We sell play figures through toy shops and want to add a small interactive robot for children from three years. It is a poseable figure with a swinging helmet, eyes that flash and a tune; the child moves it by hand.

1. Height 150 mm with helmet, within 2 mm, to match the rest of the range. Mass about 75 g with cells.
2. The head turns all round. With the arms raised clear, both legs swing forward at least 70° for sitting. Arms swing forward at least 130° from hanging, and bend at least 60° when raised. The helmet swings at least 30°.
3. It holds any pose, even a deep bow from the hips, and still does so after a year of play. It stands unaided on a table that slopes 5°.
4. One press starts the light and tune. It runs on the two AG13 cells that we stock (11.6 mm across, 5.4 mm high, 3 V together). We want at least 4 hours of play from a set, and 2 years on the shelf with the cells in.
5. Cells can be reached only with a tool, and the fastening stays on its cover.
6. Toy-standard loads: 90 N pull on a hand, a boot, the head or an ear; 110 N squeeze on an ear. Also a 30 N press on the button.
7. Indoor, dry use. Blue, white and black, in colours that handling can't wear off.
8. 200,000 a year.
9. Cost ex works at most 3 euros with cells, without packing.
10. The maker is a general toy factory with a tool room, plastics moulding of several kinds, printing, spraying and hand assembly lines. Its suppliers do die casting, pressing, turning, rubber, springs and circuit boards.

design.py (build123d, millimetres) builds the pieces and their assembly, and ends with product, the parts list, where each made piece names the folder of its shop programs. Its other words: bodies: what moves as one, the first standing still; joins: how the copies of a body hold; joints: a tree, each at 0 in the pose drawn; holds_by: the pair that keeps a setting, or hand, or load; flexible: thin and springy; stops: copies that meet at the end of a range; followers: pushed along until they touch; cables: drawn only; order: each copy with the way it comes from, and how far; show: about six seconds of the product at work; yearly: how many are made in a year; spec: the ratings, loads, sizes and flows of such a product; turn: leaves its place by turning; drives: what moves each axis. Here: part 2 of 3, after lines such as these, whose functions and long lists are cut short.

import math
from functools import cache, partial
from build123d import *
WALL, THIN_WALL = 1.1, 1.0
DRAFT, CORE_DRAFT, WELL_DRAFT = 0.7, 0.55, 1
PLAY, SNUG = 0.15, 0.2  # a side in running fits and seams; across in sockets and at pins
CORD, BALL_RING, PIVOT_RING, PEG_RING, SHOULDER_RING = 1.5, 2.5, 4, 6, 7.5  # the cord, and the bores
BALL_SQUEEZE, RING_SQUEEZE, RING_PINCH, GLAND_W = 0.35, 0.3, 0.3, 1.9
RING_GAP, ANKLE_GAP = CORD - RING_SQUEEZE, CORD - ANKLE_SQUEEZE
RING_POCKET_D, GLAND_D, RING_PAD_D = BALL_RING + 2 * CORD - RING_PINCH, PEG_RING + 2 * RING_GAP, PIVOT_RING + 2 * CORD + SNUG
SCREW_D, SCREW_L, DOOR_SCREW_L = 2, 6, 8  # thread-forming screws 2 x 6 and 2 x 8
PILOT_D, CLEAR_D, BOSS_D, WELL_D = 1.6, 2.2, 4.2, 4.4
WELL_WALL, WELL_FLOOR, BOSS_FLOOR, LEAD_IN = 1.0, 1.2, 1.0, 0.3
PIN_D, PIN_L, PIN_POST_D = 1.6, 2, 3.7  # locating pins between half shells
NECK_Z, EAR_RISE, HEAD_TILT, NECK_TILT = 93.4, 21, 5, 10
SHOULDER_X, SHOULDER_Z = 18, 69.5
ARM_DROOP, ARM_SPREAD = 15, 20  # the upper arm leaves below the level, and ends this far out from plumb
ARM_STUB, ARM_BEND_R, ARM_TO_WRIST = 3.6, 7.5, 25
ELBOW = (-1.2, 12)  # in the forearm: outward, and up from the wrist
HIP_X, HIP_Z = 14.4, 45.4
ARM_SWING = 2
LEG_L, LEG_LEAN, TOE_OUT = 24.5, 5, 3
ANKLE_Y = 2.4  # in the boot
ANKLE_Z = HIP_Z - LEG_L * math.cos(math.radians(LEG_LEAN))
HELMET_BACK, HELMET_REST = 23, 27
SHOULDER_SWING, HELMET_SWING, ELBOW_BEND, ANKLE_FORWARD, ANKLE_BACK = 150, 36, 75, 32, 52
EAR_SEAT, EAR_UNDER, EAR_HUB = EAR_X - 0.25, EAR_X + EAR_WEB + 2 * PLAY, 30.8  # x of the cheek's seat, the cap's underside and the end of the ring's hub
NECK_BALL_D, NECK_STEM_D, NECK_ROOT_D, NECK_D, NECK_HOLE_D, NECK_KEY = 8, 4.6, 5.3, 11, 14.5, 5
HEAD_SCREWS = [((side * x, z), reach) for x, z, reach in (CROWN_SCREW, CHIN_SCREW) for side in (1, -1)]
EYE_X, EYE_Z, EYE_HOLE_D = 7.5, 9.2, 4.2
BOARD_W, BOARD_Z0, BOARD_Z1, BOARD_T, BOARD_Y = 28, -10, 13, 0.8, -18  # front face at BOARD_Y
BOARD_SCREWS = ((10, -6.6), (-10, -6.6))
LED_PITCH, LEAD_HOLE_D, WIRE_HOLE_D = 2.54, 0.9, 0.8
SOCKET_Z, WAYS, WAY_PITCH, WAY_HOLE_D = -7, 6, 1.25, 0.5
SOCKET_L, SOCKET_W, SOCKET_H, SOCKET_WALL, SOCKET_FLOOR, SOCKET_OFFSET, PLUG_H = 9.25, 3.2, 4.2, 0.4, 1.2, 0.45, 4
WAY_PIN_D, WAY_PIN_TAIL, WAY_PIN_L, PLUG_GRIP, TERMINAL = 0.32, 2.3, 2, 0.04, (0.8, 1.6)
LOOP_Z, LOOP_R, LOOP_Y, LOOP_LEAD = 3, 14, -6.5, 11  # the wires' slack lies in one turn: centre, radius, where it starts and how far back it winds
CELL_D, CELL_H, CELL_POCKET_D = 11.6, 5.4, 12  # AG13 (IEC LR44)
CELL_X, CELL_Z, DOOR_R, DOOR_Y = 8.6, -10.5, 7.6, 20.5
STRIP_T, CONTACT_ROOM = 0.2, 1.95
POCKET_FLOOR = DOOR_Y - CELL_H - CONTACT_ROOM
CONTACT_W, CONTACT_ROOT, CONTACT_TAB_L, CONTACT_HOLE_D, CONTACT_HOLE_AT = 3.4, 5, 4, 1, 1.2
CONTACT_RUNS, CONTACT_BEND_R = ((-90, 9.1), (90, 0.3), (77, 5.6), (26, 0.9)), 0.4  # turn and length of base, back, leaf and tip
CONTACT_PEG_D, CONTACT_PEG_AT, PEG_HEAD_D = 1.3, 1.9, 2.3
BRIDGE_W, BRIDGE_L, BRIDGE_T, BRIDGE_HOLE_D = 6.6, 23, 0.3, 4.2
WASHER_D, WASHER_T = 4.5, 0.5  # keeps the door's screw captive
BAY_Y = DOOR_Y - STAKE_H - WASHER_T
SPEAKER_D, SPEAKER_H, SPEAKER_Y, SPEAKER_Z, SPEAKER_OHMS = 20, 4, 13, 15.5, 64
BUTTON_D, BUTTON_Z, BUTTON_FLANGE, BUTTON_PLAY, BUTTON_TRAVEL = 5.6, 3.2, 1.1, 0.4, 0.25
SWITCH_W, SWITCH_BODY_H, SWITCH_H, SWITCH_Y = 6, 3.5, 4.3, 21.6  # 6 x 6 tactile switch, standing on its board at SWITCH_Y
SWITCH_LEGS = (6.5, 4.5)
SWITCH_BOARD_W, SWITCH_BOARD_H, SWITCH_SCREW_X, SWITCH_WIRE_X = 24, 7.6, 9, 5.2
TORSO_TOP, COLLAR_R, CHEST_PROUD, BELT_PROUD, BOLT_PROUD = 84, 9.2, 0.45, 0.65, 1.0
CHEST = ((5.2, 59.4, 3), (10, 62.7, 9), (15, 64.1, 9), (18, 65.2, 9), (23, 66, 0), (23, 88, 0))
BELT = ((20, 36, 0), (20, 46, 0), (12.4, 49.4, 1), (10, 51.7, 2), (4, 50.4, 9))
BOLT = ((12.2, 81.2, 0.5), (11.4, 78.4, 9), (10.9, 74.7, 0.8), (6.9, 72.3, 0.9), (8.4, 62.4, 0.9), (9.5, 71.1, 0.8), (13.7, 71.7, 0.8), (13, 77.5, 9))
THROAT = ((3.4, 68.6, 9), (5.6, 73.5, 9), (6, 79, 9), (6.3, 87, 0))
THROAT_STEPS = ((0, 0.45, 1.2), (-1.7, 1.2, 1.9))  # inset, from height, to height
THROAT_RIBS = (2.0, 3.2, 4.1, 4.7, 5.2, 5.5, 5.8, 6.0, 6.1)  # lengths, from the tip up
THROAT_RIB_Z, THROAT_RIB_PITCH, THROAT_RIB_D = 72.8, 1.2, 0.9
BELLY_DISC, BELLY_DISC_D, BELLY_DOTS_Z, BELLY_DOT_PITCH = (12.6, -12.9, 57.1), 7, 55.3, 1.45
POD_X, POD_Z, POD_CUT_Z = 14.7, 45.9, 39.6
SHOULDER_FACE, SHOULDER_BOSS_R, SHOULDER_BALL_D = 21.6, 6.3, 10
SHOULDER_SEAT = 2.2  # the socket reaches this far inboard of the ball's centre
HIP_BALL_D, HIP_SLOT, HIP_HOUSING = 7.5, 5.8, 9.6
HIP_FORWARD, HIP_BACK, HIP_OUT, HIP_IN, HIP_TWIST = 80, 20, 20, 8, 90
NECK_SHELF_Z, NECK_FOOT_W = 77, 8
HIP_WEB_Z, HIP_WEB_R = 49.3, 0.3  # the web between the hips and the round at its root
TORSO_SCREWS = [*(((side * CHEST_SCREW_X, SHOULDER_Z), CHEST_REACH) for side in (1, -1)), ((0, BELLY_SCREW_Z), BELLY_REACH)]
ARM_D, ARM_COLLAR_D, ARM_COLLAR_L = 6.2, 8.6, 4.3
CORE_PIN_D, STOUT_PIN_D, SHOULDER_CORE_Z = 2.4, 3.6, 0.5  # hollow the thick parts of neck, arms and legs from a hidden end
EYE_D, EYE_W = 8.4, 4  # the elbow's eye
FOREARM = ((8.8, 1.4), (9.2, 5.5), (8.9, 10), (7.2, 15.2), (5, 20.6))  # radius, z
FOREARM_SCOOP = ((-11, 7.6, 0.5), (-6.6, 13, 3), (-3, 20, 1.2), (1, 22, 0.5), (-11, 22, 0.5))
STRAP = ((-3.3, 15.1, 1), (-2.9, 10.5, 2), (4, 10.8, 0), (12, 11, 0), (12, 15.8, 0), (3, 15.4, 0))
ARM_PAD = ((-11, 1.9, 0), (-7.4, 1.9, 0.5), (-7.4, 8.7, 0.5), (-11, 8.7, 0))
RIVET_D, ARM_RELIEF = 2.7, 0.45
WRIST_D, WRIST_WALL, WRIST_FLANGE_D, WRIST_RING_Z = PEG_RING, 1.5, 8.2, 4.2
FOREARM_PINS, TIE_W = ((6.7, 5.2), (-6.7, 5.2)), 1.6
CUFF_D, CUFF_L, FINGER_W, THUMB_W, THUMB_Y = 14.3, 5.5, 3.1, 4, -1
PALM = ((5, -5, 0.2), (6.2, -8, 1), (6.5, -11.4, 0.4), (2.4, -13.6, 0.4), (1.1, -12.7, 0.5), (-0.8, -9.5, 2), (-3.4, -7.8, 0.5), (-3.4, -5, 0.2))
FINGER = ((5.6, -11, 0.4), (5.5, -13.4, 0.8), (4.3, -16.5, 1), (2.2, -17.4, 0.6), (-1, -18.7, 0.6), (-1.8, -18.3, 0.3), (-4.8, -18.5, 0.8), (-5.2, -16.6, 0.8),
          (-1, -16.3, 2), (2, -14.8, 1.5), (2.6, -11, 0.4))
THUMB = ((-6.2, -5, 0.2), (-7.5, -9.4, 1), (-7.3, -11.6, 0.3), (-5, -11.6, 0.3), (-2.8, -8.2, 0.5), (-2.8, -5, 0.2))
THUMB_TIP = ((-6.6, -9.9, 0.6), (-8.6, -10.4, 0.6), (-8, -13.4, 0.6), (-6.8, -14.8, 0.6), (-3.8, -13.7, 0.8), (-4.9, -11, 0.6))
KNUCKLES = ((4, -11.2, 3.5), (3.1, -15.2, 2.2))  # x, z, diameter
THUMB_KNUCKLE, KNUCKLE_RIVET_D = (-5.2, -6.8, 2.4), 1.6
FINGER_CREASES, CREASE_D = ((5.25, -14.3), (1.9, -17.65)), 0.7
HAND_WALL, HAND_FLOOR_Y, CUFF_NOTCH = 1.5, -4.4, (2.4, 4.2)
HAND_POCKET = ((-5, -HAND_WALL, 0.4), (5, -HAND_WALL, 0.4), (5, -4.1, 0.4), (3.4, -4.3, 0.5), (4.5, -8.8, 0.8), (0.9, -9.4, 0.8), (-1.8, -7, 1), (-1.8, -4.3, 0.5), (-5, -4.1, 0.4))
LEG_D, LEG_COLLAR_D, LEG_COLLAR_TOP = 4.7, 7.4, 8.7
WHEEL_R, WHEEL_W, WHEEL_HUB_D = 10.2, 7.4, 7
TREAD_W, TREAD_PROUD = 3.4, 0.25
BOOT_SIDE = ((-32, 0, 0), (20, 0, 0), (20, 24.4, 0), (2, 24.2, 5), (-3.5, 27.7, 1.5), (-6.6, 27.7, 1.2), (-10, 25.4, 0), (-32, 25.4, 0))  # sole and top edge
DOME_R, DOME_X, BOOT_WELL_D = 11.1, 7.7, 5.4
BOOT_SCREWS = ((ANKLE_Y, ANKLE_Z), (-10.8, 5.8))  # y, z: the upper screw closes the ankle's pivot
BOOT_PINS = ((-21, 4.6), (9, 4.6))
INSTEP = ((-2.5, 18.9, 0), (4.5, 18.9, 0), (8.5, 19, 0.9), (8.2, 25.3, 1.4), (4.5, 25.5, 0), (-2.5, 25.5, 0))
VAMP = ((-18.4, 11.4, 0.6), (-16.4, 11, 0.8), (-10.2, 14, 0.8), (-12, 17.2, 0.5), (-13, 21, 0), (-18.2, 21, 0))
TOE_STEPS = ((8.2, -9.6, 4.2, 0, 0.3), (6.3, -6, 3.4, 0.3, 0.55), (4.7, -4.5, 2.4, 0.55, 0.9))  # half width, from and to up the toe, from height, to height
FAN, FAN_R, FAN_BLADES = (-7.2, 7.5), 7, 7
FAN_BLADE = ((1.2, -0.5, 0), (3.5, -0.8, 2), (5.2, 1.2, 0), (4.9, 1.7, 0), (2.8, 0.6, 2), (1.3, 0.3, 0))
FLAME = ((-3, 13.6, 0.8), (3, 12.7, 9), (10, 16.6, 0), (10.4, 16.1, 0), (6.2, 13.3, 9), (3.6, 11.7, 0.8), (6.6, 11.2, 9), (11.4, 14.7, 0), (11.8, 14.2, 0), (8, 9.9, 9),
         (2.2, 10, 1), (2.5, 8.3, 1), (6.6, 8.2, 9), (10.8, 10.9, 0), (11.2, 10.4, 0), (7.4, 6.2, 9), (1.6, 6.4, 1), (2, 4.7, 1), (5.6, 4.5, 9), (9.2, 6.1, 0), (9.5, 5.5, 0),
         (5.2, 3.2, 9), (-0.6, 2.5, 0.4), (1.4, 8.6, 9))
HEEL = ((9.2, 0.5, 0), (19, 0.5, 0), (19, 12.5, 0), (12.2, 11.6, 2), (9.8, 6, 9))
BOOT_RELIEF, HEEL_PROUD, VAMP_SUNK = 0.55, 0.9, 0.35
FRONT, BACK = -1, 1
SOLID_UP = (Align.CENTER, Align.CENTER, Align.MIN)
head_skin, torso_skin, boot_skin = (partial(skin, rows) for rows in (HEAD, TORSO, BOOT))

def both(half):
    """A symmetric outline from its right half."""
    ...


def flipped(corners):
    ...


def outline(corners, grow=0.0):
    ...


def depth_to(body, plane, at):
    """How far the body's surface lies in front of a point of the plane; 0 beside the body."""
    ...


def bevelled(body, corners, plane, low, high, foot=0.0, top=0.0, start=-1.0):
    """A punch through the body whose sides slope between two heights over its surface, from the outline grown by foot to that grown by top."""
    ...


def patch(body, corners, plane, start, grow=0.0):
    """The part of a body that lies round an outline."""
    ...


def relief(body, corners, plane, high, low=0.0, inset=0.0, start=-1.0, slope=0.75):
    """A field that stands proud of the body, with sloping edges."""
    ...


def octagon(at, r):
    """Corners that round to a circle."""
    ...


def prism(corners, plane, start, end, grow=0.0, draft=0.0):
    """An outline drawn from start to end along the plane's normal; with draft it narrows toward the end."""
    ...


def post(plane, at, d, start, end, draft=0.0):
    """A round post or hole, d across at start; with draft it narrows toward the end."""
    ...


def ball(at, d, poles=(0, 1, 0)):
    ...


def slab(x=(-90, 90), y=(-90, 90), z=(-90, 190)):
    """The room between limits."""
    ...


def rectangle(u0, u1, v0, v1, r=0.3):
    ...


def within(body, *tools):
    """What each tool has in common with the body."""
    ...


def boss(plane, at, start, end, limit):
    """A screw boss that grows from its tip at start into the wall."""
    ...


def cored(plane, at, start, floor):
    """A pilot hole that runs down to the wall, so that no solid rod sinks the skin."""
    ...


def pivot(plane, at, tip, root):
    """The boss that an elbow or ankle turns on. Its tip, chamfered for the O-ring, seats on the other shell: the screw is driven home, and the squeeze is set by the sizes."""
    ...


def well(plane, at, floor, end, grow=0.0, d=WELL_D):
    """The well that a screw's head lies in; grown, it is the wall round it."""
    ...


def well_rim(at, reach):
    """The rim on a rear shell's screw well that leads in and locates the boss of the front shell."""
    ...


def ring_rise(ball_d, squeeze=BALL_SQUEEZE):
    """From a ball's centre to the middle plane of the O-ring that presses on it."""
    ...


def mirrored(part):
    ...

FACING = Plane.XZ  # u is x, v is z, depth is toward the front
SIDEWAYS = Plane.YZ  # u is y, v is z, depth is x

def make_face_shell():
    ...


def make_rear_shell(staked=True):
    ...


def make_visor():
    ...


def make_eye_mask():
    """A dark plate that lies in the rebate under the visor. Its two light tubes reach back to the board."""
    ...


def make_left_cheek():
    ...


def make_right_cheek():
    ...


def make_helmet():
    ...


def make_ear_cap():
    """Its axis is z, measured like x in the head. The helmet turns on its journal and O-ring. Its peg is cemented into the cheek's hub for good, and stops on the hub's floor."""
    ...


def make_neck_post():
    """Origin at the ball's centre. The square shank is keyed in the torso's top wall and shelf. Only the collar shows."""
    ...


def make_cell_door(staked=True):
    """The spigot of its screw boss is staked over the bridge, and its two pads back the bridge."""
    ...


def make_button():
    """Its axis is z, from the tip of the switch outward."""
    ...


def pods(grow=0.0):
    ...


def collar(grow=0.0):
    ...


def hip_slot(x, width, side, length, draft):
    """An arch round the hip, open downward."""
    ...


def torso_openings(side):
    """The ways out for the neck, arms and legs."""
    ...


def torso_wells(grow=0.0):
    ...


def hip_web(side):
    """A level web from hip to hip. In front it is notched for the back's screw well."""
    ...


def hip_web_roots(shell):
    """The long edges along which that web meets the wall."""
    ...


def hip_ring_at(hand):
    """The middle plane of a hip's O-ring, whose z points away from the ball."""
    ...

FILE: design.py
def torso_half(side, trim=()):
    """The shell that front and back share, with its sockets."""
    half, limit, depth = slab(y=(0, side * 90)), torso_skin(-WALL / 2), -side * 25
    with BuildPart() as shell:
        add(torso_skin(0) & slab(y=(-side * 2, side * 90)))
        for corners, high in ((CHEST, CHEST_PROUD), (BELT, BELT_PROUD)):
            add(relief(torso_skin, both(corners), FACING if side == FRONT else Plane.XZ.rotated((0, 0, 180)), high))
        add([body & slab(y=(-side * 1.5, side * 90)) for body in (collar(), *pods())])
        add([prism(rectangle(hand * HIP_X, hand * 30, 30, POD_CUT_Z), FACING, side, depth, draft=-1.5) for hand in (1, -1)], mode=Mode.SUBTRACT)
        for solids in trim:
            add(solids)
        add(half, mode=Mode.INTERSECT)
        for hollow in (*(pod & slab(z=(POD_CUT_Z + 2, 90)) for pod in pods(-WALL - 0.1)), torso_skin(-THIN_WALL), collar(-WALL) & slab(z=(80, 90))):
            add(hollow, mode=Mode.SUBTRACT)
        add(within(torso_skin(CHEST_PROUD - WALL - 0.05), *[prism(both(field), FACING, -25, 25, -1.5) for field in (CHEST, BELT)]), mode=Mode.SUBTRACT)
        # Shoulder bosses
        with BuildPart(mode=Mode.PRIVATE) as shoulder:
            with BuildSketch(Plane.XY.offset(SHOULDER_Z)) as section:
                Polygon((15, 0), (15, SHOULDER_BOSS_R + 1.4), (SHOULDER_FACE - 0.3, SHOULDER_BOSS_R), (SHOULDER_FACE + 0.2, 0), align=None)
                fillet(section.vertices().sort_by(Axis.X)[-2], 0.7)
            revolve(axis=Axis((0, 0, SHOULDER_Z), (1, 0, 0)))
            mirror(about=Plane.YZ)
        add((shoulder.part & half) - limit)
        # Pads that carry the shoulders' sockets inboard, and the shelf for the neck
        seat = SHOULDER_X - SHOULDER_SEAT
        ribs = [rectangle(hand * seat, hand * SHOULDER_FACE, SHOULDER_Z - SHOULDER_BOSS_R, SHOULDER_Z + SHOULDER_BOSS_R) for hand in (1, -1)]
        ribs.append(rectangle(-NECK_FOOT_W / 2 - 0.4, NECK_FOOT_W / 2 + 0.4, NECK_SHELF_Z - WALL - 0.3, NECK_SHELF_Z - 0.2))
        add(within(limit, *[prism(rib, FACING, 0, depth, draft=-CORE_DRAFT) for rib in ribs]))
        # Two webs over the neck's foot box the shelf in with the top wall, against a pull on the head
        web = NECK_KEY / 2 + 2 * PLAY
        webs = [prism(rectangle(hand * web, hand * (web + THIN_WALL), NECK_SHELF_Z - 0.8, TORSO_TOP + 2), FACING, 0, depth, draft=-CORE_DRAFT) for hand in (1, -1)]
        for room in (limit, collar(-WALL / 2)):
            add(within(room, *webs))
        # The web that carries the belly screw's pull to the hips' sockets
        add(within(limit, hip_web(side)))
        for hand, pod in zip((1, -1), pods(-WALL / 2)):
            # The shoulder's socket, eased at the seam so that it doesn't nip the O-ring
            shoulder_at, socket = (hand * SHOULDER_X, SHOULDER_Z), SHOULDER_BALL_D + SNUG
            add(ball((hand * SHOULDER_X, 0, SHOULDER_Z), socket), mode=Mode.SUBTRACT)
            add(post(FACING, shoulder_at, socket + 2 * LEAD_IN, 0, -side * 1.5, 25) & slab(x=(hand * (seat - 1), hand * (SHOULDER_X + SHOULDER_SEAT))), mode=Mode.SUBTRACT)
            # The hip's housing and socket, which has its play on the side of the O-ring, and that ring's pocket
            housing = hip_slot(hand * HIP_X, HIP_HOUSING, side, 14, -CORE_DRAFT)
            add(within(pod, housing) + within(limit, housing))
            add(ball((hand * HIP_X, SNUG / 2, HIP_Z), HIP_BALL_D + SNUG), mode=Mode.SUBTRACT)
            if side == BACK:
                seated = Plane(hip_ring_at(hand))
                pocket = post(FACING, (hand * HIP_X, seated.origin.Z), RING_POCKET_D - 0.04, -HIP_BALL_D, 0, -CORE_DRAFT / 2)
                add(pocket & post(seated, (0, 0), HIP_HOUSING, CORD / 2, -HIP_BALL_D), mode=Mode.SUBTRACT)
        for way in torso_openings(side):
            add(way, mode=Mode.SUBTRACT)
    return shell.part


def make_torso_front():
    crown = prism(rectangle(-20, 20, 60, TORSO_TOP - 0.25), FACING, 0, 25, draft=1)
    bolts = [solid for bolt in (BOLT, flipped(BOLT)) for solid in relief(torso_skin, bolt, FACING, BOLT_PROUD, CHEST_PROUD, start=1)]
    throat = [within(crown, *relief(torso_skin, both(THROAT), FACING, high, low, inset, 4)) for inset, low, high in THROAT_STEPS]
    ribs = []
    for k, length in enumerate(THROAT_RIBS):
        z = THROAT_RIB_Z + k * THROAT_RIB_PITCH
        ribs.append(post(SIDEWAYS, (-depth_to(torso_skin(THROAT_STEPS[-1][2]), FACING, (length / 2, z)) + 0.1, z), THROAT_RIB_D, -length / 2, length / 2))
    studs = [ball((x, 0.35 - depth_to(torso_skin(0), FACING, (x, BELLY_DOTS_Z)), BELLY_DOTS_Z), 1.4, (1, 0, 0)) for x in ((k - 1.5) * BELLY_DOT_PITCH for k in range(4))]
    for hand in (1, -1):
        face = Plane((hand * BELLY_DISC[0], *BELLY_DISC[1:]), z_dir=(hand * 0.62, -0.77, -0.13))
        studs.append(post(face, (0, 0), BELLY_DISC_D + 2, -1.2, 0.4, 42) + post(face, (0, 0), BELLY_DISC_D - 1.4, 0, 0.75, 50))
    with BuildPart() as shell:
        add(torso_half(FRONT, (bolts, *throat, ribs, studs)))
        # The slots' lips are eased for the collars of the raised legs
        raised = [Plane((hand * HIP_X, 0, HIP_Z), z_dir=Vector(0, 0, -1).rotate(Axis.X, -turn)) for hand in (1, -1) for turn in (HIP_FORWARD - 12, HIP_FORWARD)]
        for along in raised:
            add(post(along, (0, 0), LEG_D, LEG_COLLAR_TOP - 0.5, LEG_COLLAR_TOP + 3.5, -45), mode=Mode.SUBTRACT)
        add([solid for at, tip in TORSO_SCREWS for solid in boss(FACING, at, tip, 20, torso_skin(-WALL / 2))])
        add([solid for at, tip in TORSO_SCREWS for solid in cored(FACING, at, tip, torso_skin(CHEST_PROUD - WALL))], mode=Mode.SUBTRACT)
        fillet(hip_web_roots(shell), HIP_WEB_R)
    return shell.part


def make_torso_back():
    """Its screw wells reach across the seam to the short bosses of the front."""
    with BuildPart() as shell:
        add(torso_half(BACK))
        add(within(torso_skin(-WALL / 3), *torso_wells(WELL_WALL)))
        add(torso_wells(), mode=Mode.SUBTRACT)
        add([well_rim(*screw) for screw in TORSO_SCREWS])
        add([post(FACING, at, CLEAR_D, reach + 1, reach - WELL_FLOOR - 1) for at, reach in TORSO_SCREWS], mode=Mode.SUBTRACT)
        fillet(hip_web_roots(shell), HIP_WEB_R)
    return shell.part


# ================================================================ arm
def heading(degrees):
    """Outward, and this far below the level."""
    return Vector(math.cos(math.radians(degrees)), 0, -math.sin(math.radians(degrees)))


# The upper arm hangs plumb from its bend in its own coordinates, like the forearm
ARM_STUB_WAY = heading(ARM_DROOP + ARM_SPREAD)
ARM_BEND_CENTRE = ARM_STUB_WAY * ARM_STUB + heading(ARM_DROOP + ARM_SPREAD + 90) * ARM_BEND_R
ARM_BEND_END = ARM_BEND_CENTRE + Vector(ARM_BEND_R, 0, 0)
WRIST = ARM_BEND_END - Vector(0, 0, ARM_TO_WRIST)
EYE = (WRIST.X + ELBOW[0], WRIST.Z + ELBOW[1])


def arm_core():
    return post(Plane.XY, (WRIST.X - 0.6, 0), CORE_PIN_D, EYE[1] - EYE_D / 2 - 1, ARM_BEND_END.Z + 4.2, CORE_DRAFT)


def shoulder_core():
    return post(SIDEWAYS, (0, SHOULDER_CORE_Z), STOUT_PIN_D, -SHOULDER_BALL_D / 2 - 1, 1.8, WELL_DRAFT)


def make_upper_arm():
    """Origin at the shoulder ball's centre. The ball carries its O-ring in a groove round its equator, like a piston. Ball and eye are."""
    stub = Plane((0, 0, 0), z_dir=ARM_STUB_WAY)
    with BuildPart() as arm:
        add(ball((0, 0, 0), SHOULDER_BALL_D, ARM_STUB_WAY))
        with BuildSketch(Plane((0, 0, 0), x_dir=ARM_STUB_WAY, z_dir=FACING.z_dir)):
            root, w = (SHOULDER_BALL_D + SNUG) / 2 - RING_GAP, GLAND_W / 2
            Polygon((-w, root), (w, root), (w + 0.2, root + 2), (-w - 0.2, root + 2), align=None)
        revolve(axis=Axis((0, 0, 0), ARM_STUB_WAY), mode=Mode.SUBTRACT)
        with BuildSketch(stub.offset(ARM_STUB)):
            Circle(ARM_D / 2)
        revolve(axis=Axis(ARM_BEND_CENTRE, (0, 1, 0)), revolution_arc=90 - ARM_SPREAD - ARM_DROOP)
        add(post(Plane.XY, (WRIST.X, 0), ARM_D, ARM_BEND_END.Z, EYE[1] + 3.6))
        with BuildSketch(Plane.XZ) as collar_section:
            top, r = ARM_BEND_END.Z + 0.85, ARM_COLLAR_D / 2
            Polygon((WRIST.X, top + 0.3), (WRIST.X, top - ARM_COLLAR_L - 0.3), (WRIST.X + r, top - ARM_COLLAR_L + 0.1), (WRIST.X + r, top - 0.1), align=None)
            fillet(collar_section.vertices().group_by(Axis.X)[-1], 0.8)
        revolve(axis=Axis(WRIST, (0, 0, 1)))
        with BuildSketch(FACING):
            with Locations(EYE):
                Circle(EYE_D / 2)
        extrude(amount=EYE_W / 2, both=True)
        add([post(FACING, EYE, BOSS_D + 2 * PLAY, -5, 5), arm_core(), shoulder_core()], mode=Mode.SUBTRACT)
        # The rod ends clear of the elbow's O-ring
        add([post(FACING, EYE, EYE_D - 0.4, side * EYE_W / 2, side * 5) for side in (FRONT, BACK)], mode=Mode.SUBTRACT)
    return arm.part


@cache
def forearm_body(grow=0.0):
    """The barrel. Its end faces are slightly coned, for draft."""
    (r0, z0), (r1, z1), low = FOREARM[0], FOREARM[-1], -grow * WRIST_WALL / WALL if grow < 0 else 0
    with BuildPart() as body:
        with BuildSketch(Plane.XZ):
            with BuildLine():
                side = Spline(*[(r + grow * 1.05, z) for r, z in ((r0, z0 + low), *FOREARM[1:-1], (r1, z1 + min(grow, 0)))])
                corner = RadiusArc((r0 + grow - 1.2, low + 0.15), side @ 0, -1.4)
                Polyline(side @ 1, (0, (side @ 1).Y + 0.15), (0, low), corner @ 0)
            make_face()
        revolve(axis=Axis.Z)
    return Rot(0, 0, 180) * body.part


def elbow_slot(side):
    """The room that the upper arm swings in, and the scoop on the inner side."""
    hinge, edge = Vector(*ELBOW), ARM_D / 2 + 0.03
    straight = [Vector(edge, ELBOW[1] + 4.5), Vector(edge, 30)]
    bent = [hinge + (Vector(-edge, z) - hinge).rotate(Axis.Z, ELBOW_BEND) for z in (30, ELBOW[1] + 3.8)]
    fan = [(p.X, p.Y, 0.1) for p in (*straight, Vector(-20, 30), *bent)]
    return [prism(fan, FACING, 0, -side * (ARM_D / 2 + 0.2)), prism(FOREARM_SCOOP, FACING, 0, -side * 12, draft=4)]


def wrist_hole():
    return post(Plane.XY, (0, 0), WRIST_D + 2 * PLAY, -20, WRIST_WALL + 1)


@cache
def forearm_half():
    """The front shell, which the other three mirror."""
    with BuildPart() as shell:
        add(forearm_body(0))
        for field in (STRAP, ARM_PAD):
            add(relief(forearm_body, field, FACING, ARM_RELIEF))
        add(slab(y=(-90, 0)), mode=Mode.INTERSECT)
        add(forearm_body(-WALL), mode=Mode.SUBTRACT)
        for opening in (*elbow_slot(FRONT), wrist_hole()):
            add(opening, mode=Mode.SUBTRACT)
        # Rib round the wrist's O-ring, pad that bears on the eye, a rib that ties the two, and posts for the locating pins
        rib = prism(rectangle(-12, 12, WRIST_RING_Z - GLAND_W / 2, WRIST_RING_Z + GLAND_W / 2, 0), FACING, 0, 12, draft=-DRAFT)
        add(within(forearm_body(-WALL / 3), rib - post(Plane.XY, (0, 0), GLAND_D, 0, 10)))
        top, clear = ELBOW[1] - 2.8, GLAND_D / 2 + SNUG
        tie = prism(rectangle(ELBOW[0] - TIE_W / 2, ELBOW[0] + TIE_W / 2, WRIST_RING_Z, top, 0), FACING, EYE_W / 2 + SNUG, 12, draft=-DRAFT)
        add(within(forearm_body(-WALL / 2), tie - prism(((0, 0, 0), (0, top + 1.5, 0), (-clear, WRIST_RING_Z + 1, 0), (-clear, 0, 0)), SIDEWAYS, -5, 5)))
        add(within(forearm_body(-WALL / 2), post(FACING, ELBOW, WELL_D + 2 * WELL_WALL, EYE_W / 2, 12, -DRAFT), *[post(FACING, at, PIN_POST_D, 0, 12, -DRAFT) for at in FOREARM_PINS]))
    return shell.part


def elbow_well(grow=0.0):
    return well(FACING, ELBOW, -EYE_W / 2 - RING_GAP - WELL_FLOOR, -14, grow)


@cache
def make_left_forearm_front():
    tip = -EYE_W / 2 - RING_GAP
    rivet = depth_to(forearm_body(ARM_RELIEF), FACING, ELBOW)
    with BuildPart() as shell:
        add(forearm_half())
        add(ball((ELBOW[0] + 0.2, -rivet + 1.4, ELBOW[1] - 0.3), RIVET_D + 1.1, (1, 0, 0)) & slab(y=(-rivet + 1, -20)))
        add([pivot(FACING, ELBOW, tip, EYE_W / 2 + 0.5), *(post(FACING, at, PIN_D, -PIN_L, 0.5) for at in FOREARM_PINS)])
        add(cored(FACING, ELBOW, tip, forearm_body(-WALL * 2 / 3)), mode=Mode.SUBTRACT)
    return shell.part


@cache
def make_left_forearm_back():
    with BuildPart() as shell:
        add(forearm_half())
        mirror(about=Plane.XZ, mode=Mode.REPLACE)
        # This pad stands off the eye, and squeezes the elbow's O-ring against it
        pad = -EYE_W / 2 - RING_GAP
        add(within(forearm_body(-WALL / 3), post(FACING, ELBOW, RING_PAD_D, pad, -12, -DRAFT)))
        add(post(FACING, ELBOW, RING_PAD_D + 0.6, pad, 0, -DRAFT), mode=Mode.SUBTRACT)
        add([elbow_well(), *(post(FACING, at, PIN_D + SNUG, 1, -PIN_L - 0.6) for at in FOREARM_PINS)], mode=Mode.SUBTRACT)
        add(post(FACING, ELBOW, CLEAR_D, 0, -6), mode=Mode.SUBTRACT)
    return shell.part


def make_right_forearm_front():
    return mirrored(make_left_forearm_front())


def make_right_forearm_back():
    return mirrored(make_left_forearm_back())


def hand_core():
    return post(Plane.XY, (0, 0), WRIST_D - 2.2, WRIST_RING_Z + 3.4, 0, DRAFT)


def digit(corners, y, width, edge=0.18):
    """A finger or thumb: an outline with draft from y = 0 and with its two edges bevelled. The grooves between fingers are shallow enough to strip from the mould."""
    levels = [(y - width / 2, -edge), (y - width / 2 + 0.3, 0), *([(0, 0)] if abs(y) < width / 2 - 0.4 else []), (y + width / 2 - 0.3, 0), (y + width / 2, -edge)]
    return Solid.make_loft([FACING.offset(-at) * outline(corners, inset - abs(at) * math.tan(math.radians(1.5))) for at, inset in levels], ruled=True)

@cache
def make_left_hand():
    half = 2 * FINGER_W
    with BuildPart() as hand:
        with BuildSketch(Plane.XZ) as section:
            peg, flange, bead = WRIST_D / 2, WRIST_WALL + 0.25, WRIST_RING_Z + GLAND_W / 2 + 0.1
            Polygon((0, -CUFF_L - 0.2), (CUFF_D / 2 - 0.15, -CUFF_L), (CUFF_D / 2, -0.15), (peg, -0.05), (peg, flange), (WRIST_FLANGE_D / 2, flange), (WRIST_FLANGE_D / 2, flange + 1.2),
                    (peg, flange + 1.4), (peg, bead), (peg + 0.45, bead + 0.1), (peg + 0.1, bead + 1), (0, bead + 1.1), align=None)
            fillet(section.vertices().sort_by(Axis.Y)[1], 1.1)
        revolve(axis=Axis.Z)
        add(Solid.make_loft([FACING.offset(at) * outline(PALM, inset) for at, inset in ((-half + 0.4, -0.7), (-half + 1.6, -0.1), (0, 0), (half - 1.6, -0.1), (half - 0.4, -0.7))], ruled=True))
        add([digit(FINGER, (k - 1.5) * FINGER_W, FINGER_W) for k in range(4)])
        add(digit(THUMB, THUMB_Y, THUMB_W - 0.8))
        add(digit(THUMB_TIP, THUMB_Y, THUMB_W))
        for (x, z, d), y, reach in (*((k, 0, half + 0.3) for k in KNUCKLES), (THUMB_KNUCKLE, THUMB_Y, THUMB_W / 2)):
            add([post(FACING, (x, z), d, -y + way * (reach - 2.4), -y + way * reach, 3) for way in (1, -1)])
            if d > 1.4 * KNUCKLE_RIVET_D:
                add([ball((x, y + way * (reach - 0.5), z), KNUCKLE_RIVET_D) for way in (1, -1)])
        add([post(FACING, at, CREASE_D, 0, way * (half + 1), -1.5) for at in FINGER_CREASES for way in (1, -1)], mode=Mode.SUBTRACT)
        front_wall = slab(y=(-90, 0)) - post(Plane.XY, (0, 0), CUFF_D - 2 * HAND_WALL, 0, -20)
        add(prism(HAND_POCKET, FACING, -HAND_FLOOR_Y, -CUFF_D, -0.1, -DRAFT) - front_wall, mode=Mode.SUBTRACT)
        w, y = CUFF_NOTCH
        add(prism(((-w, y, 1.5), (w, y, 1.5), (w + 0.3, CUFF_D, 0), (-w - 0.3, CUFF_D, 0)), Plane.XY, 1, -2 * HAND_WALL), mode=Mode.SUBTRACT)
        add(hand_core(), mode=Mode.SUBTRACT)
    return hand.part


def make_right_hand():
    return mirrored(make_left_hand())


# ================================================================ leg and boot
def leg_core():
    """A stepped pin. It comes up through the wheel, where the mould's halves steady it, and ends inside the ball: the hip's O-ring runs on an unbroken face."""
    step = -LEG_COLLAR_TOP - 2.8
    return post(Plane.XY, (0, 0), STOUT_PIN_D, -LEG_L - WHEEL_R - 1, step, CORE_DRAFT) + post(Plane.XY, (0, 0), CORE_PIN_D, step, 1.4, CORE_DRAFT)


def make_leg():
    """Origin at the hip ball's centre. The wheel at its foot is the ankle."""
    w = WHEEL_W / 2
    with BuildPart() as leg:
        with BuildSketch(Plane.XZ.shift_origin((0, 0, -LEG_L))):
            # Hub, web and rim
            bore, hub, web = BOSS_D / 2 + PLAY, WHEEL_HUB_D / 2, 0.55
            rim = WHEEL_R - TREAD_PROUD
            half = ((w, bore + 0.04), (w, hub), (web, hub + 0.1), (web, rim - 1.2), (w, rim - 1.1), (w, rim - 0.25), (TREAD_W / 2 + 0.15, rim), (TREAD_W / 2, WHEEL_R - 0.03))
            Polygon((0, bore), *half, (0, WHEEL_R), *[(-x, r) for x, r in reversed(half)], align=None)
        revolve(axis=Axis((0, 0, -LEG_L), (1, 0, 0)))
        with BuildSketch(Plane.YZ):
            r, low = LEG_COLLAR_D / 2 - 0.05, -LEG_L + WHEEL_R - 1.7
            Polygon((0, -2), (LEG_D / 2, -2), (LEG_D / 2, -LEG_COLLAR_TOP), (r, -LEG_COLLAR_TOP - 1.3), (r, low), (0, low - 0.1), align=None)
        revolve(axis=Axis.Z)
        add(ball((0, 0, 0), HIP_BALL_D, (0, 0, 1)))
        add(leg_core(), mode=Mode.SUBTRACT)
    return leg.part


def boot_side(grow=0.0):
    """Sole and top edge, both with draft toward the side."""
    return prism(BOOT_SIDE, SIDEWAYS, 0, 20, grow, 0.6)


def boot_dome(grow=0.0):
    return ball((0, ANKLE_Y, ANKLE_Z), 2 * (DOME_R + grow), (1, 0, 0)) & slab(x=(0, DOME_X + grow), z=(ANKLE_Z + 2.4 + grow, 40))


def ankle_slot():
    """The wheel's room. Where leg_way ends in front and behind, the leg's collar stops."""
    return post(SIDEWAYS, (ANKLE_Y, ANKLE_Z), 2 * WHEEL_R + 0.5, 0, WHEEL_W / 2 + SNUG, DRAFT)


def leg_way():
    hinge, edge = Vector(ANKLE_Y, ANKLE_Z), LEG_COLLAR_D / 2 - 0.03
    ends = [hinge + Vector(side * edge, r).rotate(Axis.Z, turn) for side, turn, radii in ((-1, ANKLE_FORWARD, (6, 25)), (1, -ANKLE_BACK, (25, 6))) for r in radii]
    return prism([(p.X, p.Y, 0.1) for p in ends], SIDEWAYS, 0, WHEEL_W / 2 + SNUG)


@cache
def boot_half():
    """The shell on the +x side of the seam, which all four halves share."""
    toe = Plane((0, -12, 0), x_dir=(1, 0, 0), z_dir=(0, -1, 1))
    with BuildPart() as shell:
        add(boot_skin(0) & slab(x=(-3.5, 90)))
        add(prism(VAMP, SIDEWAYS, -1, 15, draft=-2) - boot_skin(-VAMP_SUNK), mode=Mode.SUBTRACT)
        for half, v0, v1, low, high in TOE_STEPS:
            add(relief(boot_skin, ((-2, v0, 0), (half, v0, 0.5), (half, (v0 + v1) / 2, 0), (half, v1, 0.5), (-2, v1, 0)), toe, high, low, start=3, slope=0.6))
        add(relief(boot_skin, INSTEP, FACING, BOOT_RELIEF, start=3))
        add(relief(boot_skin, INSTEP, FACING, BOOT_RELIEF + 0.3, BOOT_RELIEF, -1.2, 3.5))
        add(relief(boot_skin, HEEL, SIDEWAYS, HEEL_PROUD))
        # Flames and fan wheel
        add(relief(boot_skin, FLAME, SIDEWAYS, BOOT_RELIEF, start=2, slope=0.4))
        rim = bevelled(boot_skin, octagon(FAN, FAN_R), SIDEWAYS, 0, BOOT_RELIEF, 0.2, -0.3, 7) - bevelled(boot_skin, octagon(FAN, FAN_R - 1), SIDEWAYS, 0, BOOT_RELIEF, -0.4, 0.1, 6)
        add(within(patch(boot_skin(BOOT_RELIEF), octagon(FAN, FAN_R), SIDEWAYS, 7), rim))
        blades = [[(*tuple(Vector(*FAN) + Vector(u, v).rotate(Axis.Z, 360 * k / FAN_BLADES))[:2], r) for u, v, r in FAN_BLADE] for k in range(FAN_BLADES)]
        add([solid for blade in blades for solid in relief(boot_skin, blade, SIDEWAYS, BOOT_RELIEF, start=9, slope=0.35)])
        add(ball((depth_to(boot_skin(0), SIDEWAYS, FAN) - 0.9, *FAN), 4.4))
        add(boot_side(), mode=Mode.INTERSECT)
        add(boot_dome())
        behind_vamp = prism(VAMP, SIDEWAYS, -1, 15, 0.6, -2) - boot_skin(-THIN_WALL - VAMP_SUNK)
        add([(boot_skin(-THIN_WALL) & boot_side(-WALL)) - behind_vamp, boot_dome(-WALL)], mode=Mode.SUBTRACT)
        add(ankle_slot(), mode=Mode.SUBTRACT)
        add(leg_way(), mode=Mode.SUBTRACT)
    return shell.part


def boot_posts(d):
    """The posts of the locating pins and their holes."""
    return within(boot_skin(-WALL / 2), *[post(SIDEWAYS, at, d, 0, 15, -DRAFT) for at in BOOT_PINS])


def boot_wells(grow=0.0):
    return [well(SIDEWAYS, at, floor + WELL_FLOOR, 16, grow, BOOT_WELL_D - 0.2) for at, floor in zip(BOOT_SCREWS, (WHEEL_W / 2 + ANKLE_GAP, 0))]


@cache
def make_left_boot_outer():
    (ankle, toe), limit, tip = BOOT_SCREWS, boot_skin(-WALL / 2), -WHEEL_W / 2 - ANKLE_GAP
    with BuildPart() as shell:
        add(boot_half())
        # Pad and pivot of the ankle, screw boss and locating pins
        add([*within(limit, post(SIDEWAYS, ankle, WHEEL_HUB_D - 0.2, WHEEL_W / 2, 15, -DRAFT)), *boss(SIDEWAYS, toe, 0, 15, limit), *boot_posts(PIN_D + 0.9)])
        add([pivot(SIDEWAYS, ankle, tip, WHEEL_W / 2 + 0.5), *(post(SIDEWAYS, at, PIN_D, -PIN_L, 0.5) for at in BOOT_PINS)])
        add([solid for at, start in ((ankle, tip), (toe, 0)) for solid in cored(SIDEWAYS, at, start, boot_skin(-THIN_WALL + 0.1))], mode=Mode.SUBTRACT)
    return shell.part


@cache
def make_right_boot_inner():
    with BuildPart() as shell:
        add(boot_half())
        add(boot_posts(PIN_POST_D))
        add(within(boot_skin(-WALL / 3) & boot_side(-WALL / 3), *boot_wells(WELL_WALL)))
        add([*boot_wells(), *(post(SIDEWAYS, at, PIN_D + SNUG, -1, PIN_L + 0.6) for at in BOOT_PINS)], mode=Mode.SUBTRACT)
        add([post(SIDEWAYS, at, CLEAR_D, -1, 7) for at in BOOT_SCREWS], mode=Mode.SUBTRACT)
    return shell.part


def make_right_boot_outer():
    return mirrored(make_left_boot_outer())


def make_left_boot_inner():
    return mirrored(make_right_boot_inner())


def ways():
    """The x of each way of the socket: plus, minus, the speaker's pair, the key and its return."""
    return [((WAYS - 1) / 2 - k) * WAY_PITCH for k in range(WAYS)]


def make_sound_board():
    with BuildPart() as board:
        with BuildSketch():
            with Locations((0, (BOARD_Z0 + BOARD_Z1) / 2)):
                RectangleRounded(BOARD_W, BOARD_Z1 - BOARD_Z0, 2)
            with Locations(*BOARD_SCREWS):
                Circle(CLEAR_D / 2, mode=Mode.SUBTRACT)
            with Locations((EYE_X, EYE_Z), (-EYE_X, EYE_Z)):
                with GridLocations(LED_PITCH, 0, 2, 1):
                    Circle(LEAD_HOLE_D / 2, mode=Mode.SUBTRACT)
            with Locations(*[(x, SOCKET_Z) for x in ways()]):
                Circle(WAY_HOLE_D / 2, mode=Mode.SUBTRACT)
        extrude(amount=BOARD_T)
    return board.part


def make_switch_board():
    with BuildPart() as board:
        with BuildSketch():
            RectangleRounded(SWITCH_BOARD_W, SWITCH_BOARD_H, 1)
            with GridLocations(2 * SWITCH_SCREW_X, 0, 2, 1):
                Circle(CLEAR_D / 2, mode=Mode.SUBTRACT)
            with GridLocations(*SWITCH_LEGS, 2, 2):
                Circle(0.55, mode=Mode.SUBTRACT)
            with GridLocations(2 * SWITCH_WIRE_X, 0, 2, 1):
                Circle(WIRE_HOLE_D / 2, mode=Mode.SUBTRACT)
        extrude(amount=BOARD_T)
    return board.part


def make_cell_contact():
    """The pocket's floor is z = 0. The tab goes down through it. The hairpin leaf is drawn free, 0.8 higher than the thickest cell lets it stand."""
    r, tab_end = CONTACT_BEND_R + STRIP_T / 2, -CONTACT_BEND_R - CONTACT_TAB_L
    with BuildPart() as contact:
        with BuildSketch(Plane.XZ):
            with BuildLine():
                run = Line((0, tab_end), (0, -CONTACT_BEND_R))
                for turn, length in CONTACT_RUNS:
                    bend = JernArc(run @ 1, run % 1, r, turn)
                    run = Line(bend @ 1, bend @ 1 + (bend % 1) * length)
            trace(line_width=STRIP_T)
        extrude(amount=CONTACT_W / 2, both=True)
        add([post(SIDEWAYS, (0, tab_end + CONTACT_HOLE_AT), CONTACT_HOLE_D, -1, 1), post(Plane.XY, (CONTACT_PEG_AT, 0), CONTACT_PEG_D + PLAY, -1, 0.5)], mode=Mode.SUBTRACT)
    return contact.part


def make_cell_bridge():
    with BuildPart() as bridge:
        with BuildSketch():
            SlotOverall(BRIDGE_L, BRIDGE_W)
            Circle(BRIDGE_HOLE_D / 2, mode=Mode.SUBTRACT)
        extrude(amount=BRIDGE_T)
    return bridge.part


# ================================================================ bought parts
def make_screw(length=SCREW_L):
    with BuildPart() as screw:
        with BuildSketch(Plane.XZ):
            Polygon((0, -length), (0.2, -length), (SCREW_D / 2, 1.6 - length), (SCREW_D / 2, 0), (1.9, 0), (1.9, 0.95), (1.3, 1.65), (0, 1.65), align=None)
        revolve(axis=Axis.Z)
        with BuildSketch(Plane.XY.offset(1.65)):
            Rectangle(2, 0.5)
            Rectangle(0.5, 2)
        extrude(amount=-0.9, mode=Mode.SUBTRACT)
    return screw.part


def make_door_screw():
    return make_screw(DOOR_SCREW_L)


def make_retaining_washer():
    """The screw's thread grips its bore."""
    with BuildPart() as washer:
        Cylinder(WASHER_D / 2, WASHER_T, align=SOLID_UP)
        Cylinder(PILOT_D / 2, WASHER_T, align=SOLID_UP, mode=Mode.SUBTRACT)
    return washer.part


def o_ring(bore):
    with BuildPart() as rubber:
        Torus((bore + CORD) / 2, CORD / 2)
    return rubber.part


def make_ball_ring():
    return o_ring(BALL_RING)


def make_pivot_ring():
    return o_ring(PIVOT_RING)


def make_peg_ring():
    return o_ring(PEG_RING)


def make_shoulder_ring():
    return o_ring(SHOULDER_RING)


def plug_section():
    """The plug's nose, with the two ribs that key it."""
    with BuildSketch() as nose:
        with Locations((0, -SOCKET_OFFSET)):
            Rectangle(SOCKET_L - 2 * SOCKET_WALL, SOCKET_W - 2 * SOCKET_WALL)
        with GridLocations(SOCKET_L - SOCKET_WALL - 0.3, 0, 2, 1):
            Rectangle(0.4, 0.8)
    return nose.sketch


def make_board_socket():
    """It stands on z = 0, with its pins along x."""
    with BuildPart() as socket:
        with Locations((0, -SOCKET_OFFSET)):
            Box(SOCKET_L, SOCKET_W, SOCKET_H, align=SOLID_UP)
        with BuildSketch(Plane.XY.offset(SOCKET_FLOOR)):
            add(plug_section())
        extrude(amount=SOCKET_H, mode=Mode.SUBTRACT)
        with Locations(*[(x, 0) for x in ways()]):
            Cylinder(WAY_PIN_D / 2, SOCKET_H, align=SOLID_UP, mode=Mode.SUBTRACT)
    return socket.part


def make_socket_pin():
    with BuildPart() as pin:
        with Locations((0, 0, -WAY_PIN_TAIL)):
            Cylinder(WAY_PIN_D / 2, WAY_PIN_TAIL + SOCKET_FLOOR + WAY_PIN_L, align=SOLID_UP)
    return pin.part


def make_harness_plug():
    with BuildPart() as plug:
        with BuildSketch():
            add(plug_section())
            offset(amount=PLUG_GRIP / 2, kind=Kind.INTERSECTION)
        extrude(amount=PLUG_H)
        with Locations((0, -SOCKET_OFFSET, SOCKET_H - SOCKET_FLOOR + 0.1)):
            Box(SOCKET_L, SOCKET_W, 0.8, align=SOLID_UP)
        with Locations(*[(x, -SOCKET_OFFSET) for x in ways()]):
            Box(*TERMINAL, PLUG_H, align=SOLID_UP, mode=Mode.SUBTRACT)
    return plug.part


def make_plug_terminal():
    """It is crimped on its wire."""
    with BuildPart() as terminal:
        with Locations((0, -SOCKET_OFFSET)):
            Box(*TERMINAL, PLUG_H, align=SOLID_UP)
        Cylinder(WAY_PIN_D / 2, WAY_PIN_L + SNUG, align=SOLID_UP, mode=Mode.SUBTRACT)
    return terminal.part


def make_led():
    with BuildPart() as led:
        Cylinder(1.5, 5.2, align=SOLID_UP)
        fillet(led.edges().group_by(Axis.Z)[-1], 1.4)
        Cylinder(1.9, 1, align=SOLID_UP)
        with Locations((0, 0, -4)):
            with GridLocations(LED_PITCH, 0, 2, 1):
                Box(0.5, 0.5, 4, align=SOLID_UP)
    return led.part


def make_cell():
    """The can, which is plus, stands on z = 0."""
    with BuildPart() as cell:
        Cylinder(CELL_D / 2, CELL_H - 0.4, align=SOLID_UP)
        fillet(cell.edges().filter_by(GeomType.CIRCLE), 0.4)
        Cylinder(4.4, CELL_H, align=SOLID_UP)
    return cell.part


def make_speaker():
    """The rim of its face stands on z = 0, and the magnet is on top."""
    r = SPEAKER_D / 2
    with BuildPart() as speaker:
        with BuildSketch(Plane.XZ):
            Polygon((0, 0.5), (3.5, 1.3), (r - 1.2, 0.4), (r - 1.2, 0), (r, 0), (r, 1.8), (r - 1, 2.4), (5, 2.4), (5, SPEAKER_H), (0, SPEAKER_H), align=None)
        revolve(axis=Axis.Z)
    return speaker.part


def make_switch_body():
    with BuildPart() as switch:
        Box(SWITCH_W, SWITCH_W, SWITCH_BODY_H, align=SOLID_UP)
        with Locations((0, 0, -2.5)):
            with GridLocations(*SWITCH_LEGS, 2, 2):
                Box(0.6, 0.7, 4, align=SOLID_UP)
        with Locations((0, 0, 2 - BUTTON_TRAVEL)):
            Cylinder(1.8, 3, align=SOLID_UP, mode=Mode.SUBTRACT)
    return switch.part


def make_switch_plunger():
    with BuildPart() as plunger:
        with Locations((0, 0, 2)):
            Cylinder(1.75, SWITCH_H - 2, align=SOLID_UP)
    return plunger.part


# ================================================================ places
LEFT, RIGHT = 1, -1
HEAD_AT = Pos(0, 0, NECK_Z) * Rot(-HEAD_TILT, 0, 0) * Pos(0, 0, EAR_RISE)
SHOULDER_AT = {hand: Pos(hand * SHOULDER_X, 0, SHOULDER_Z) * Rot(-ARM_SWING, 0, 0) * Rot(0, -hand * ARM_SPREAD, 0) for hand in (LEFT, RIGHT)}
WRIST_AT = {hand: SHOULDER_AT[hand] * Pos(hand * WRIST.X, 0, WRIST.Z) for hand in (LEFT, RIGHT)}
LEG_AT = {hand: Pos(hand * HIP_X, 0, HIP_Z) * Rot(0, 0, hand * TOE_OUT) * Rot(LEG_LEAN, 0, 0) for hand in (LEFT, RIGHT)}
BOOT_AT = {hand: LEG_AT[hand] * Pos(0, 0, -LEG_L) * Rot(-LEG_LEAN, 0, 0) * Pos(0, -ANKLE_Y, -ANKLE_Z) for hand in (LEFT, RIGHT)}
TO_BACK, TO_FRONT = Rot(-90, 0, 0), Rot(90, 0, 0)  # turn a piece's z that way
BOARD_AT = HEAD_AT * Pos(0, BOARD_Y + BOARD_T, 0) * TO_FRONT
SOCKET_AT = BOARD_AT * Pos(0, SOCKET_Z, 0) * Rot(180, 0, 0)
SWITCH_AT = HEAD_AT * Pos(0, SWITCH_Y, BUTTON_Z) * TO_BACK
SPEAKER_AT = HEAD_AT * Pos(0, SPEAKER_Y, SPEAKER_Z) * TO_FRONT
CONTACT_AT = {hand: HEAD_AT * Pos(hand * CELL_X, POCKET_FLOOR, CELL_Z + CONTACT_ROOT) * TO_BACK * Rot(0, 0, 90) for hand in (LEFT, RIGHT)}

if __name__ == "__main__":
    screw, led, cell, contact = make_screw(), make_led(), make_cell(), make_cell_contact()
    ear_cap, upper_arm, leg, socket_pin, plug_terminal = make_ear_cap(), make_upper_arm(), make_leg(), make_socket_pin(), make_plug_terminal()
    ball_ring, pivot_ring, peg_ring, shoulder_ring = make_ball_ring(), make_pivot_ring(), make_peg_ring(), make_shoulder_ring()
    assembly = Compound(children=[
        Pos() * make_torso_front(),  # Torso front-1
        Pos() * make_torso_back(),  # Torso back-1
        *[Pos(x, WELL_FLOOR - reach, z) * TO_BACK * screw for (x, z), reach in TORSO_SCREWS],  # Torso screw
        Pos(0, 0, NECK_Z) * make_neck_post(),  # Neck post-1
        HEAD_AT * Pos(0, ring_rise(NECK_BALL_D), -EAR_RISE) * TO_BACK * ball_ring,  # Neck O-ring-1
        *[SHOULDER_AT[hand] * Rot(0, hand * (90 + ARM_DROOP + ARM_SPREAD), 0) * shoulder_ring for hand in (LEFT, RIGHT)],  # Shoulder O-ring
        *[hip_ring_at(hand) * ball_ring for hand in (LEFT, RIGHT)],  # Hip O-ring
        HEAD_AT * make_face_shell(),  # Face shell-1
        HEAD_AT * make_rear_shell(),  # Rear head shell-1
        *[HEAD_AT * Pos(x, WELL_FLOOR - reach, z) * TO_BACK * screw for (x, z), reach in HEAD_SCREWS],  # Head screw
        HEAD_AT * make_visor(),  # Visor-1
        HEAD_AT * make_left_cheek(),  # Left cheek-1
        HEAD_AT * make_right_cheek(),  # Right cheek-1
        HEAD_AT * Rot(HEAD_TILT - HELMET_BACK, 0, 0) * make_helmet(),  # Helmet-1
        *[HEAD_AT * Rot(0, hand * 90, 0) * Rot(0, 0, hand * 90) * ear_cap for hand in (LEFT, RIGHT)],  # Ear cap
        *[HEAD_AT * Pos(hand * (EAR_UNDER - CORD / 2 - 0.05), 0, 0) * Rot(0, 90, 0) * peg_ring for hand in (LEFT, RIGHT)],  # Ear O-ring
        HEAD_AT * make_eye_mask(),  # Eye mask-1
        BOARD_AT * make_sound_board(),  # Sound board-1
        *[BOARD_AT * Pos(hand * EYE_X, EYE_Z, BOARD_T) * led for hand in (LEFT, RIGHT)],  # Eye LED
        *[BOARD_AT * Pos(*at) * Rot(180, 0, 0) * screw for at in BOARD_SCREWS],  # Board screw
        SOCKET_AT * make_board_socket(),  # Board socket-1
        *[SOCKET_AT * Pos(x, 0, 0) * socket_pin for x in ways()],  # Socket pin
        SOCKET_AT * Pos(0, 0, SOCKET_FLOOR) * make_harness_plug(),  # Harness plug-1
        *[SOCKET_AT * Pos(x, 0, SOCKET_FLOOR) * plug_terminal for x in ways()],  # Plug terminal
        SPEAKER_AT * make_speaker(),  # Speaker-1
        SWITCH_AT * Pos(0, 0, -BOARD_T) * make_switch_board(),  # Switch board-1
        SWITCH_AT * make_switch_body(),  # Switch body-1
        SWITCH_AT * make_switch_plunger(),  # Switch plunger-1
        SWITCH_AT * Pos(0, 0, SWITCH_H) * make_button(),  # Button-1
        *[SWITCH_AT * Pos(hand * SWITCH_SCREW_X, 0, -BOARD_T) * Rot(180, 0, 0) * screw for hand in (LEFT, RIGHT)],  # Switch screw
        *[CONTACT_AT[hand] * contact for hand in (LEFT, RIGHT)],  # Cell contact
        HEAD_AT * Pos(CELL_X, DOOR_Y - CELL_H, CELL_Z) * TO_BACK * cell,  # Cell-1
        HEAD_AT * Pos(-CELL_X, DOOR_Y, CELL_Z) * TO_FRONT * cell,  # Cell-2
        HEAD_AT * Pos(0, DOOR_Y, CELL_Z) * TO_BACK * make_cell_bridge(),  # Cell bridge-1
        HEAD_AT * make_cell_door(),  # Cell door-1
        HEAD_AT * Pos(0, DOOR_Y + BRIDGE_T + WELL_FLOOR, CELL_Z) * TO_BACK * make_door_screw(),  # Door screw-1
        HEAD_AT * Pos(0, BAY_Y, CELL_Z) * TO_BACK * make_retaining_washer(),  # Retaining washer-1
        SHOULDER_AT[LEFT] * upper_arm,  # Upper arm-1
        SHOULDER_AT[RIGHT] * Rot(0, 0, 180) * upper_arm,  # Upper arm-2
        WRIST_AT[LEFT] * make_left_forearm_front(),  # Left forearm front-1
        WRIST_AT[LEFT] * make_left_forearm_back(),  # Left forearm back-1
        WRIST_AT[RIGHT] * make_right_forearm_front(),  # Right forearm front-1
        WRIST_AT[RIGHT] * make_right_forearm_back(),  # Right forearm back-1
        *[WRIST_AT[hand] * Pos(hand * ELBOW[0], EYE_W / 2 + RING_GAP + WELL_FLOOR, ELBOW[1]) * TO_BACK * screw for hand in (LEFT, RIGHT)],  # Elbow screw
        *[WRIST_AT[hand] * Pos(hand * ELBOW[0], (EYE_W + RING_GAP) / 2, ELBOW[1]) * TO_BACK * pivot_ring for hand in (LEFT, RIGHT)],  # Elbow O-ring
        WRIST_AT[LEFT] * make_left_hand(),  # Left hand-1
        WRIST_AT[RIGHT] * make_right_hand(),  # Right hand-1
        *[WRIST_AT[hand] * Pos(0, 0, WRIST_RING_Z) * peg_ring for hand in (LEFT, RIGHT)],  # Wrist O-ring
        *[LEG_AT[hand] * leg for hand in (LEFT, RIGHT)],  # Leg
        BOOT_AT[LEFT] * make_left_boot_outer(),  # Left boot outer-1
        BOOT_AT[LEFT] * make_left_boot_inner(),  # Left boot inner-1
        BOOT_AT[RIGHT] * make_right_boot_outer(),  # Right boot outer-1
        BOOT_AT[RIGHT] * make_right_boot_inner(),  # Right boot inner-1
        *[BOOT_AT[hand] * Pos(-hand * (WHEEL_W / 2 + ANKLE_GAP + WELL_FLOOR), *BOOT_SCREWS[0]) * Rot(0, -hand * 90, 0) * screw for hand in (LEFT, RIGHT)],  # Ankle screw
        *[BOOT_AT[hand] * Pos(-hand * (WHEEL_W + ANKLE_GAP) / 2, *BOOT_SCREWS[0]) * Rot(0, 90, 0) * pivot_ring for hand in (LEFT, RIGHT)],  # Ankle O-ring
        *[BOOT_AT[hand] * Pos(-hand * WELL_FLOOR, *BOOT_SCREWS[1]) * Rot(0, -hand * 90, 0) * screw for hand in (LEFT, RIGHT)],  # Toe screw
    ])


# ================================================================ product
def point(place, *at):
    return [round(v, 3) for v in (place * Pos(*at)).position]


def way(place, *along):
    return [round(v, 5) for v in (place * Pos(*along)).position - place.position]


def moulded(name, material, finish, **more):
    return {name: {"folder": name.lower().replace(" ", "_"), "material": material, "finish": finish, **more}}


def wire(colour, k, hand, terminal):
    """A 30 AWG wire, about 110 long, from way k of the plug to its terminal in the rear shell. Its loop is the slack that lets the plug go in while the shells lie side by side on the bench."""
    x = ways()[k]
    r, start, quarters = LOOP_R + 0.7 * x, LOOP_Y - hand, ((1, 0), (0, 1), (-1, 0), (0, -1))
    loop = [["head", point(HEAD_AT, hand * r * u, start + LOOP_LEAD * n / 4, LOOP_Z + r * v), way(HEAD_AT, -hand * v, 0.13, u)] for n, (u, v) in enumerate(quarters)]
    return {"d": 0.7, "finish": colour + " plastic", "through": [["head", point(SOCKET_AT, x, -SOCKET_OFFSET, SOCKET_FLOOR + PLUG_H), BEHIND], *loop, ["head", terminal, BEHIND]]}


BLUE, WHITE, BLACK, ACETAL, NYLON = "#1c48b8 plastic", "#eceaf2 plastic", "#262626 plastic", "acetal (POM)", "PA6"
SCREW, SWITCH = {"bought": f"TAPPING {SCREW_D}x{SCREW_L}"}, "tactile switch 6 x 6 x 4.3, 12 V 50 mA, 1.6 N"
SOCKET, PLUG = "keyed header, 6 ways at 1.25 mm, upright, 1 A (Molex 53047-0610)", "keyed crimp plug, 6 ways at 1.25 mm, friction lock, 1 A (Molex 51021-0600 with 50058-8000)"
PINS, TERMINALS = ([f"{name}-{k + 1}" for k in range(WAYS)] for name in ("Socket pin", "Plug terminal"))
RINGS = {bore: {"bought": f"ORING {bore}x{CORD}"} for bore in (BALL_RING, PIVOT_RING, PEG_RING, SHOULDER_RING)}
AHEAD, BEHIND = way(HEAD_AT, 0, -1, 0), way(HEAD_AT, 0, 1, 0)
HELMET_RANGE = [HELMET_BACK - HELMET_REST, HELMET_BACK - HELMET_REST + HELMET_SWING]
SIDES = ((LEFT, "left", "Left", 1), (RIGHT, "right", "Right", 2))

bodies, joints, stops, ear_steps, limb_steps = {}, [], [], [], []
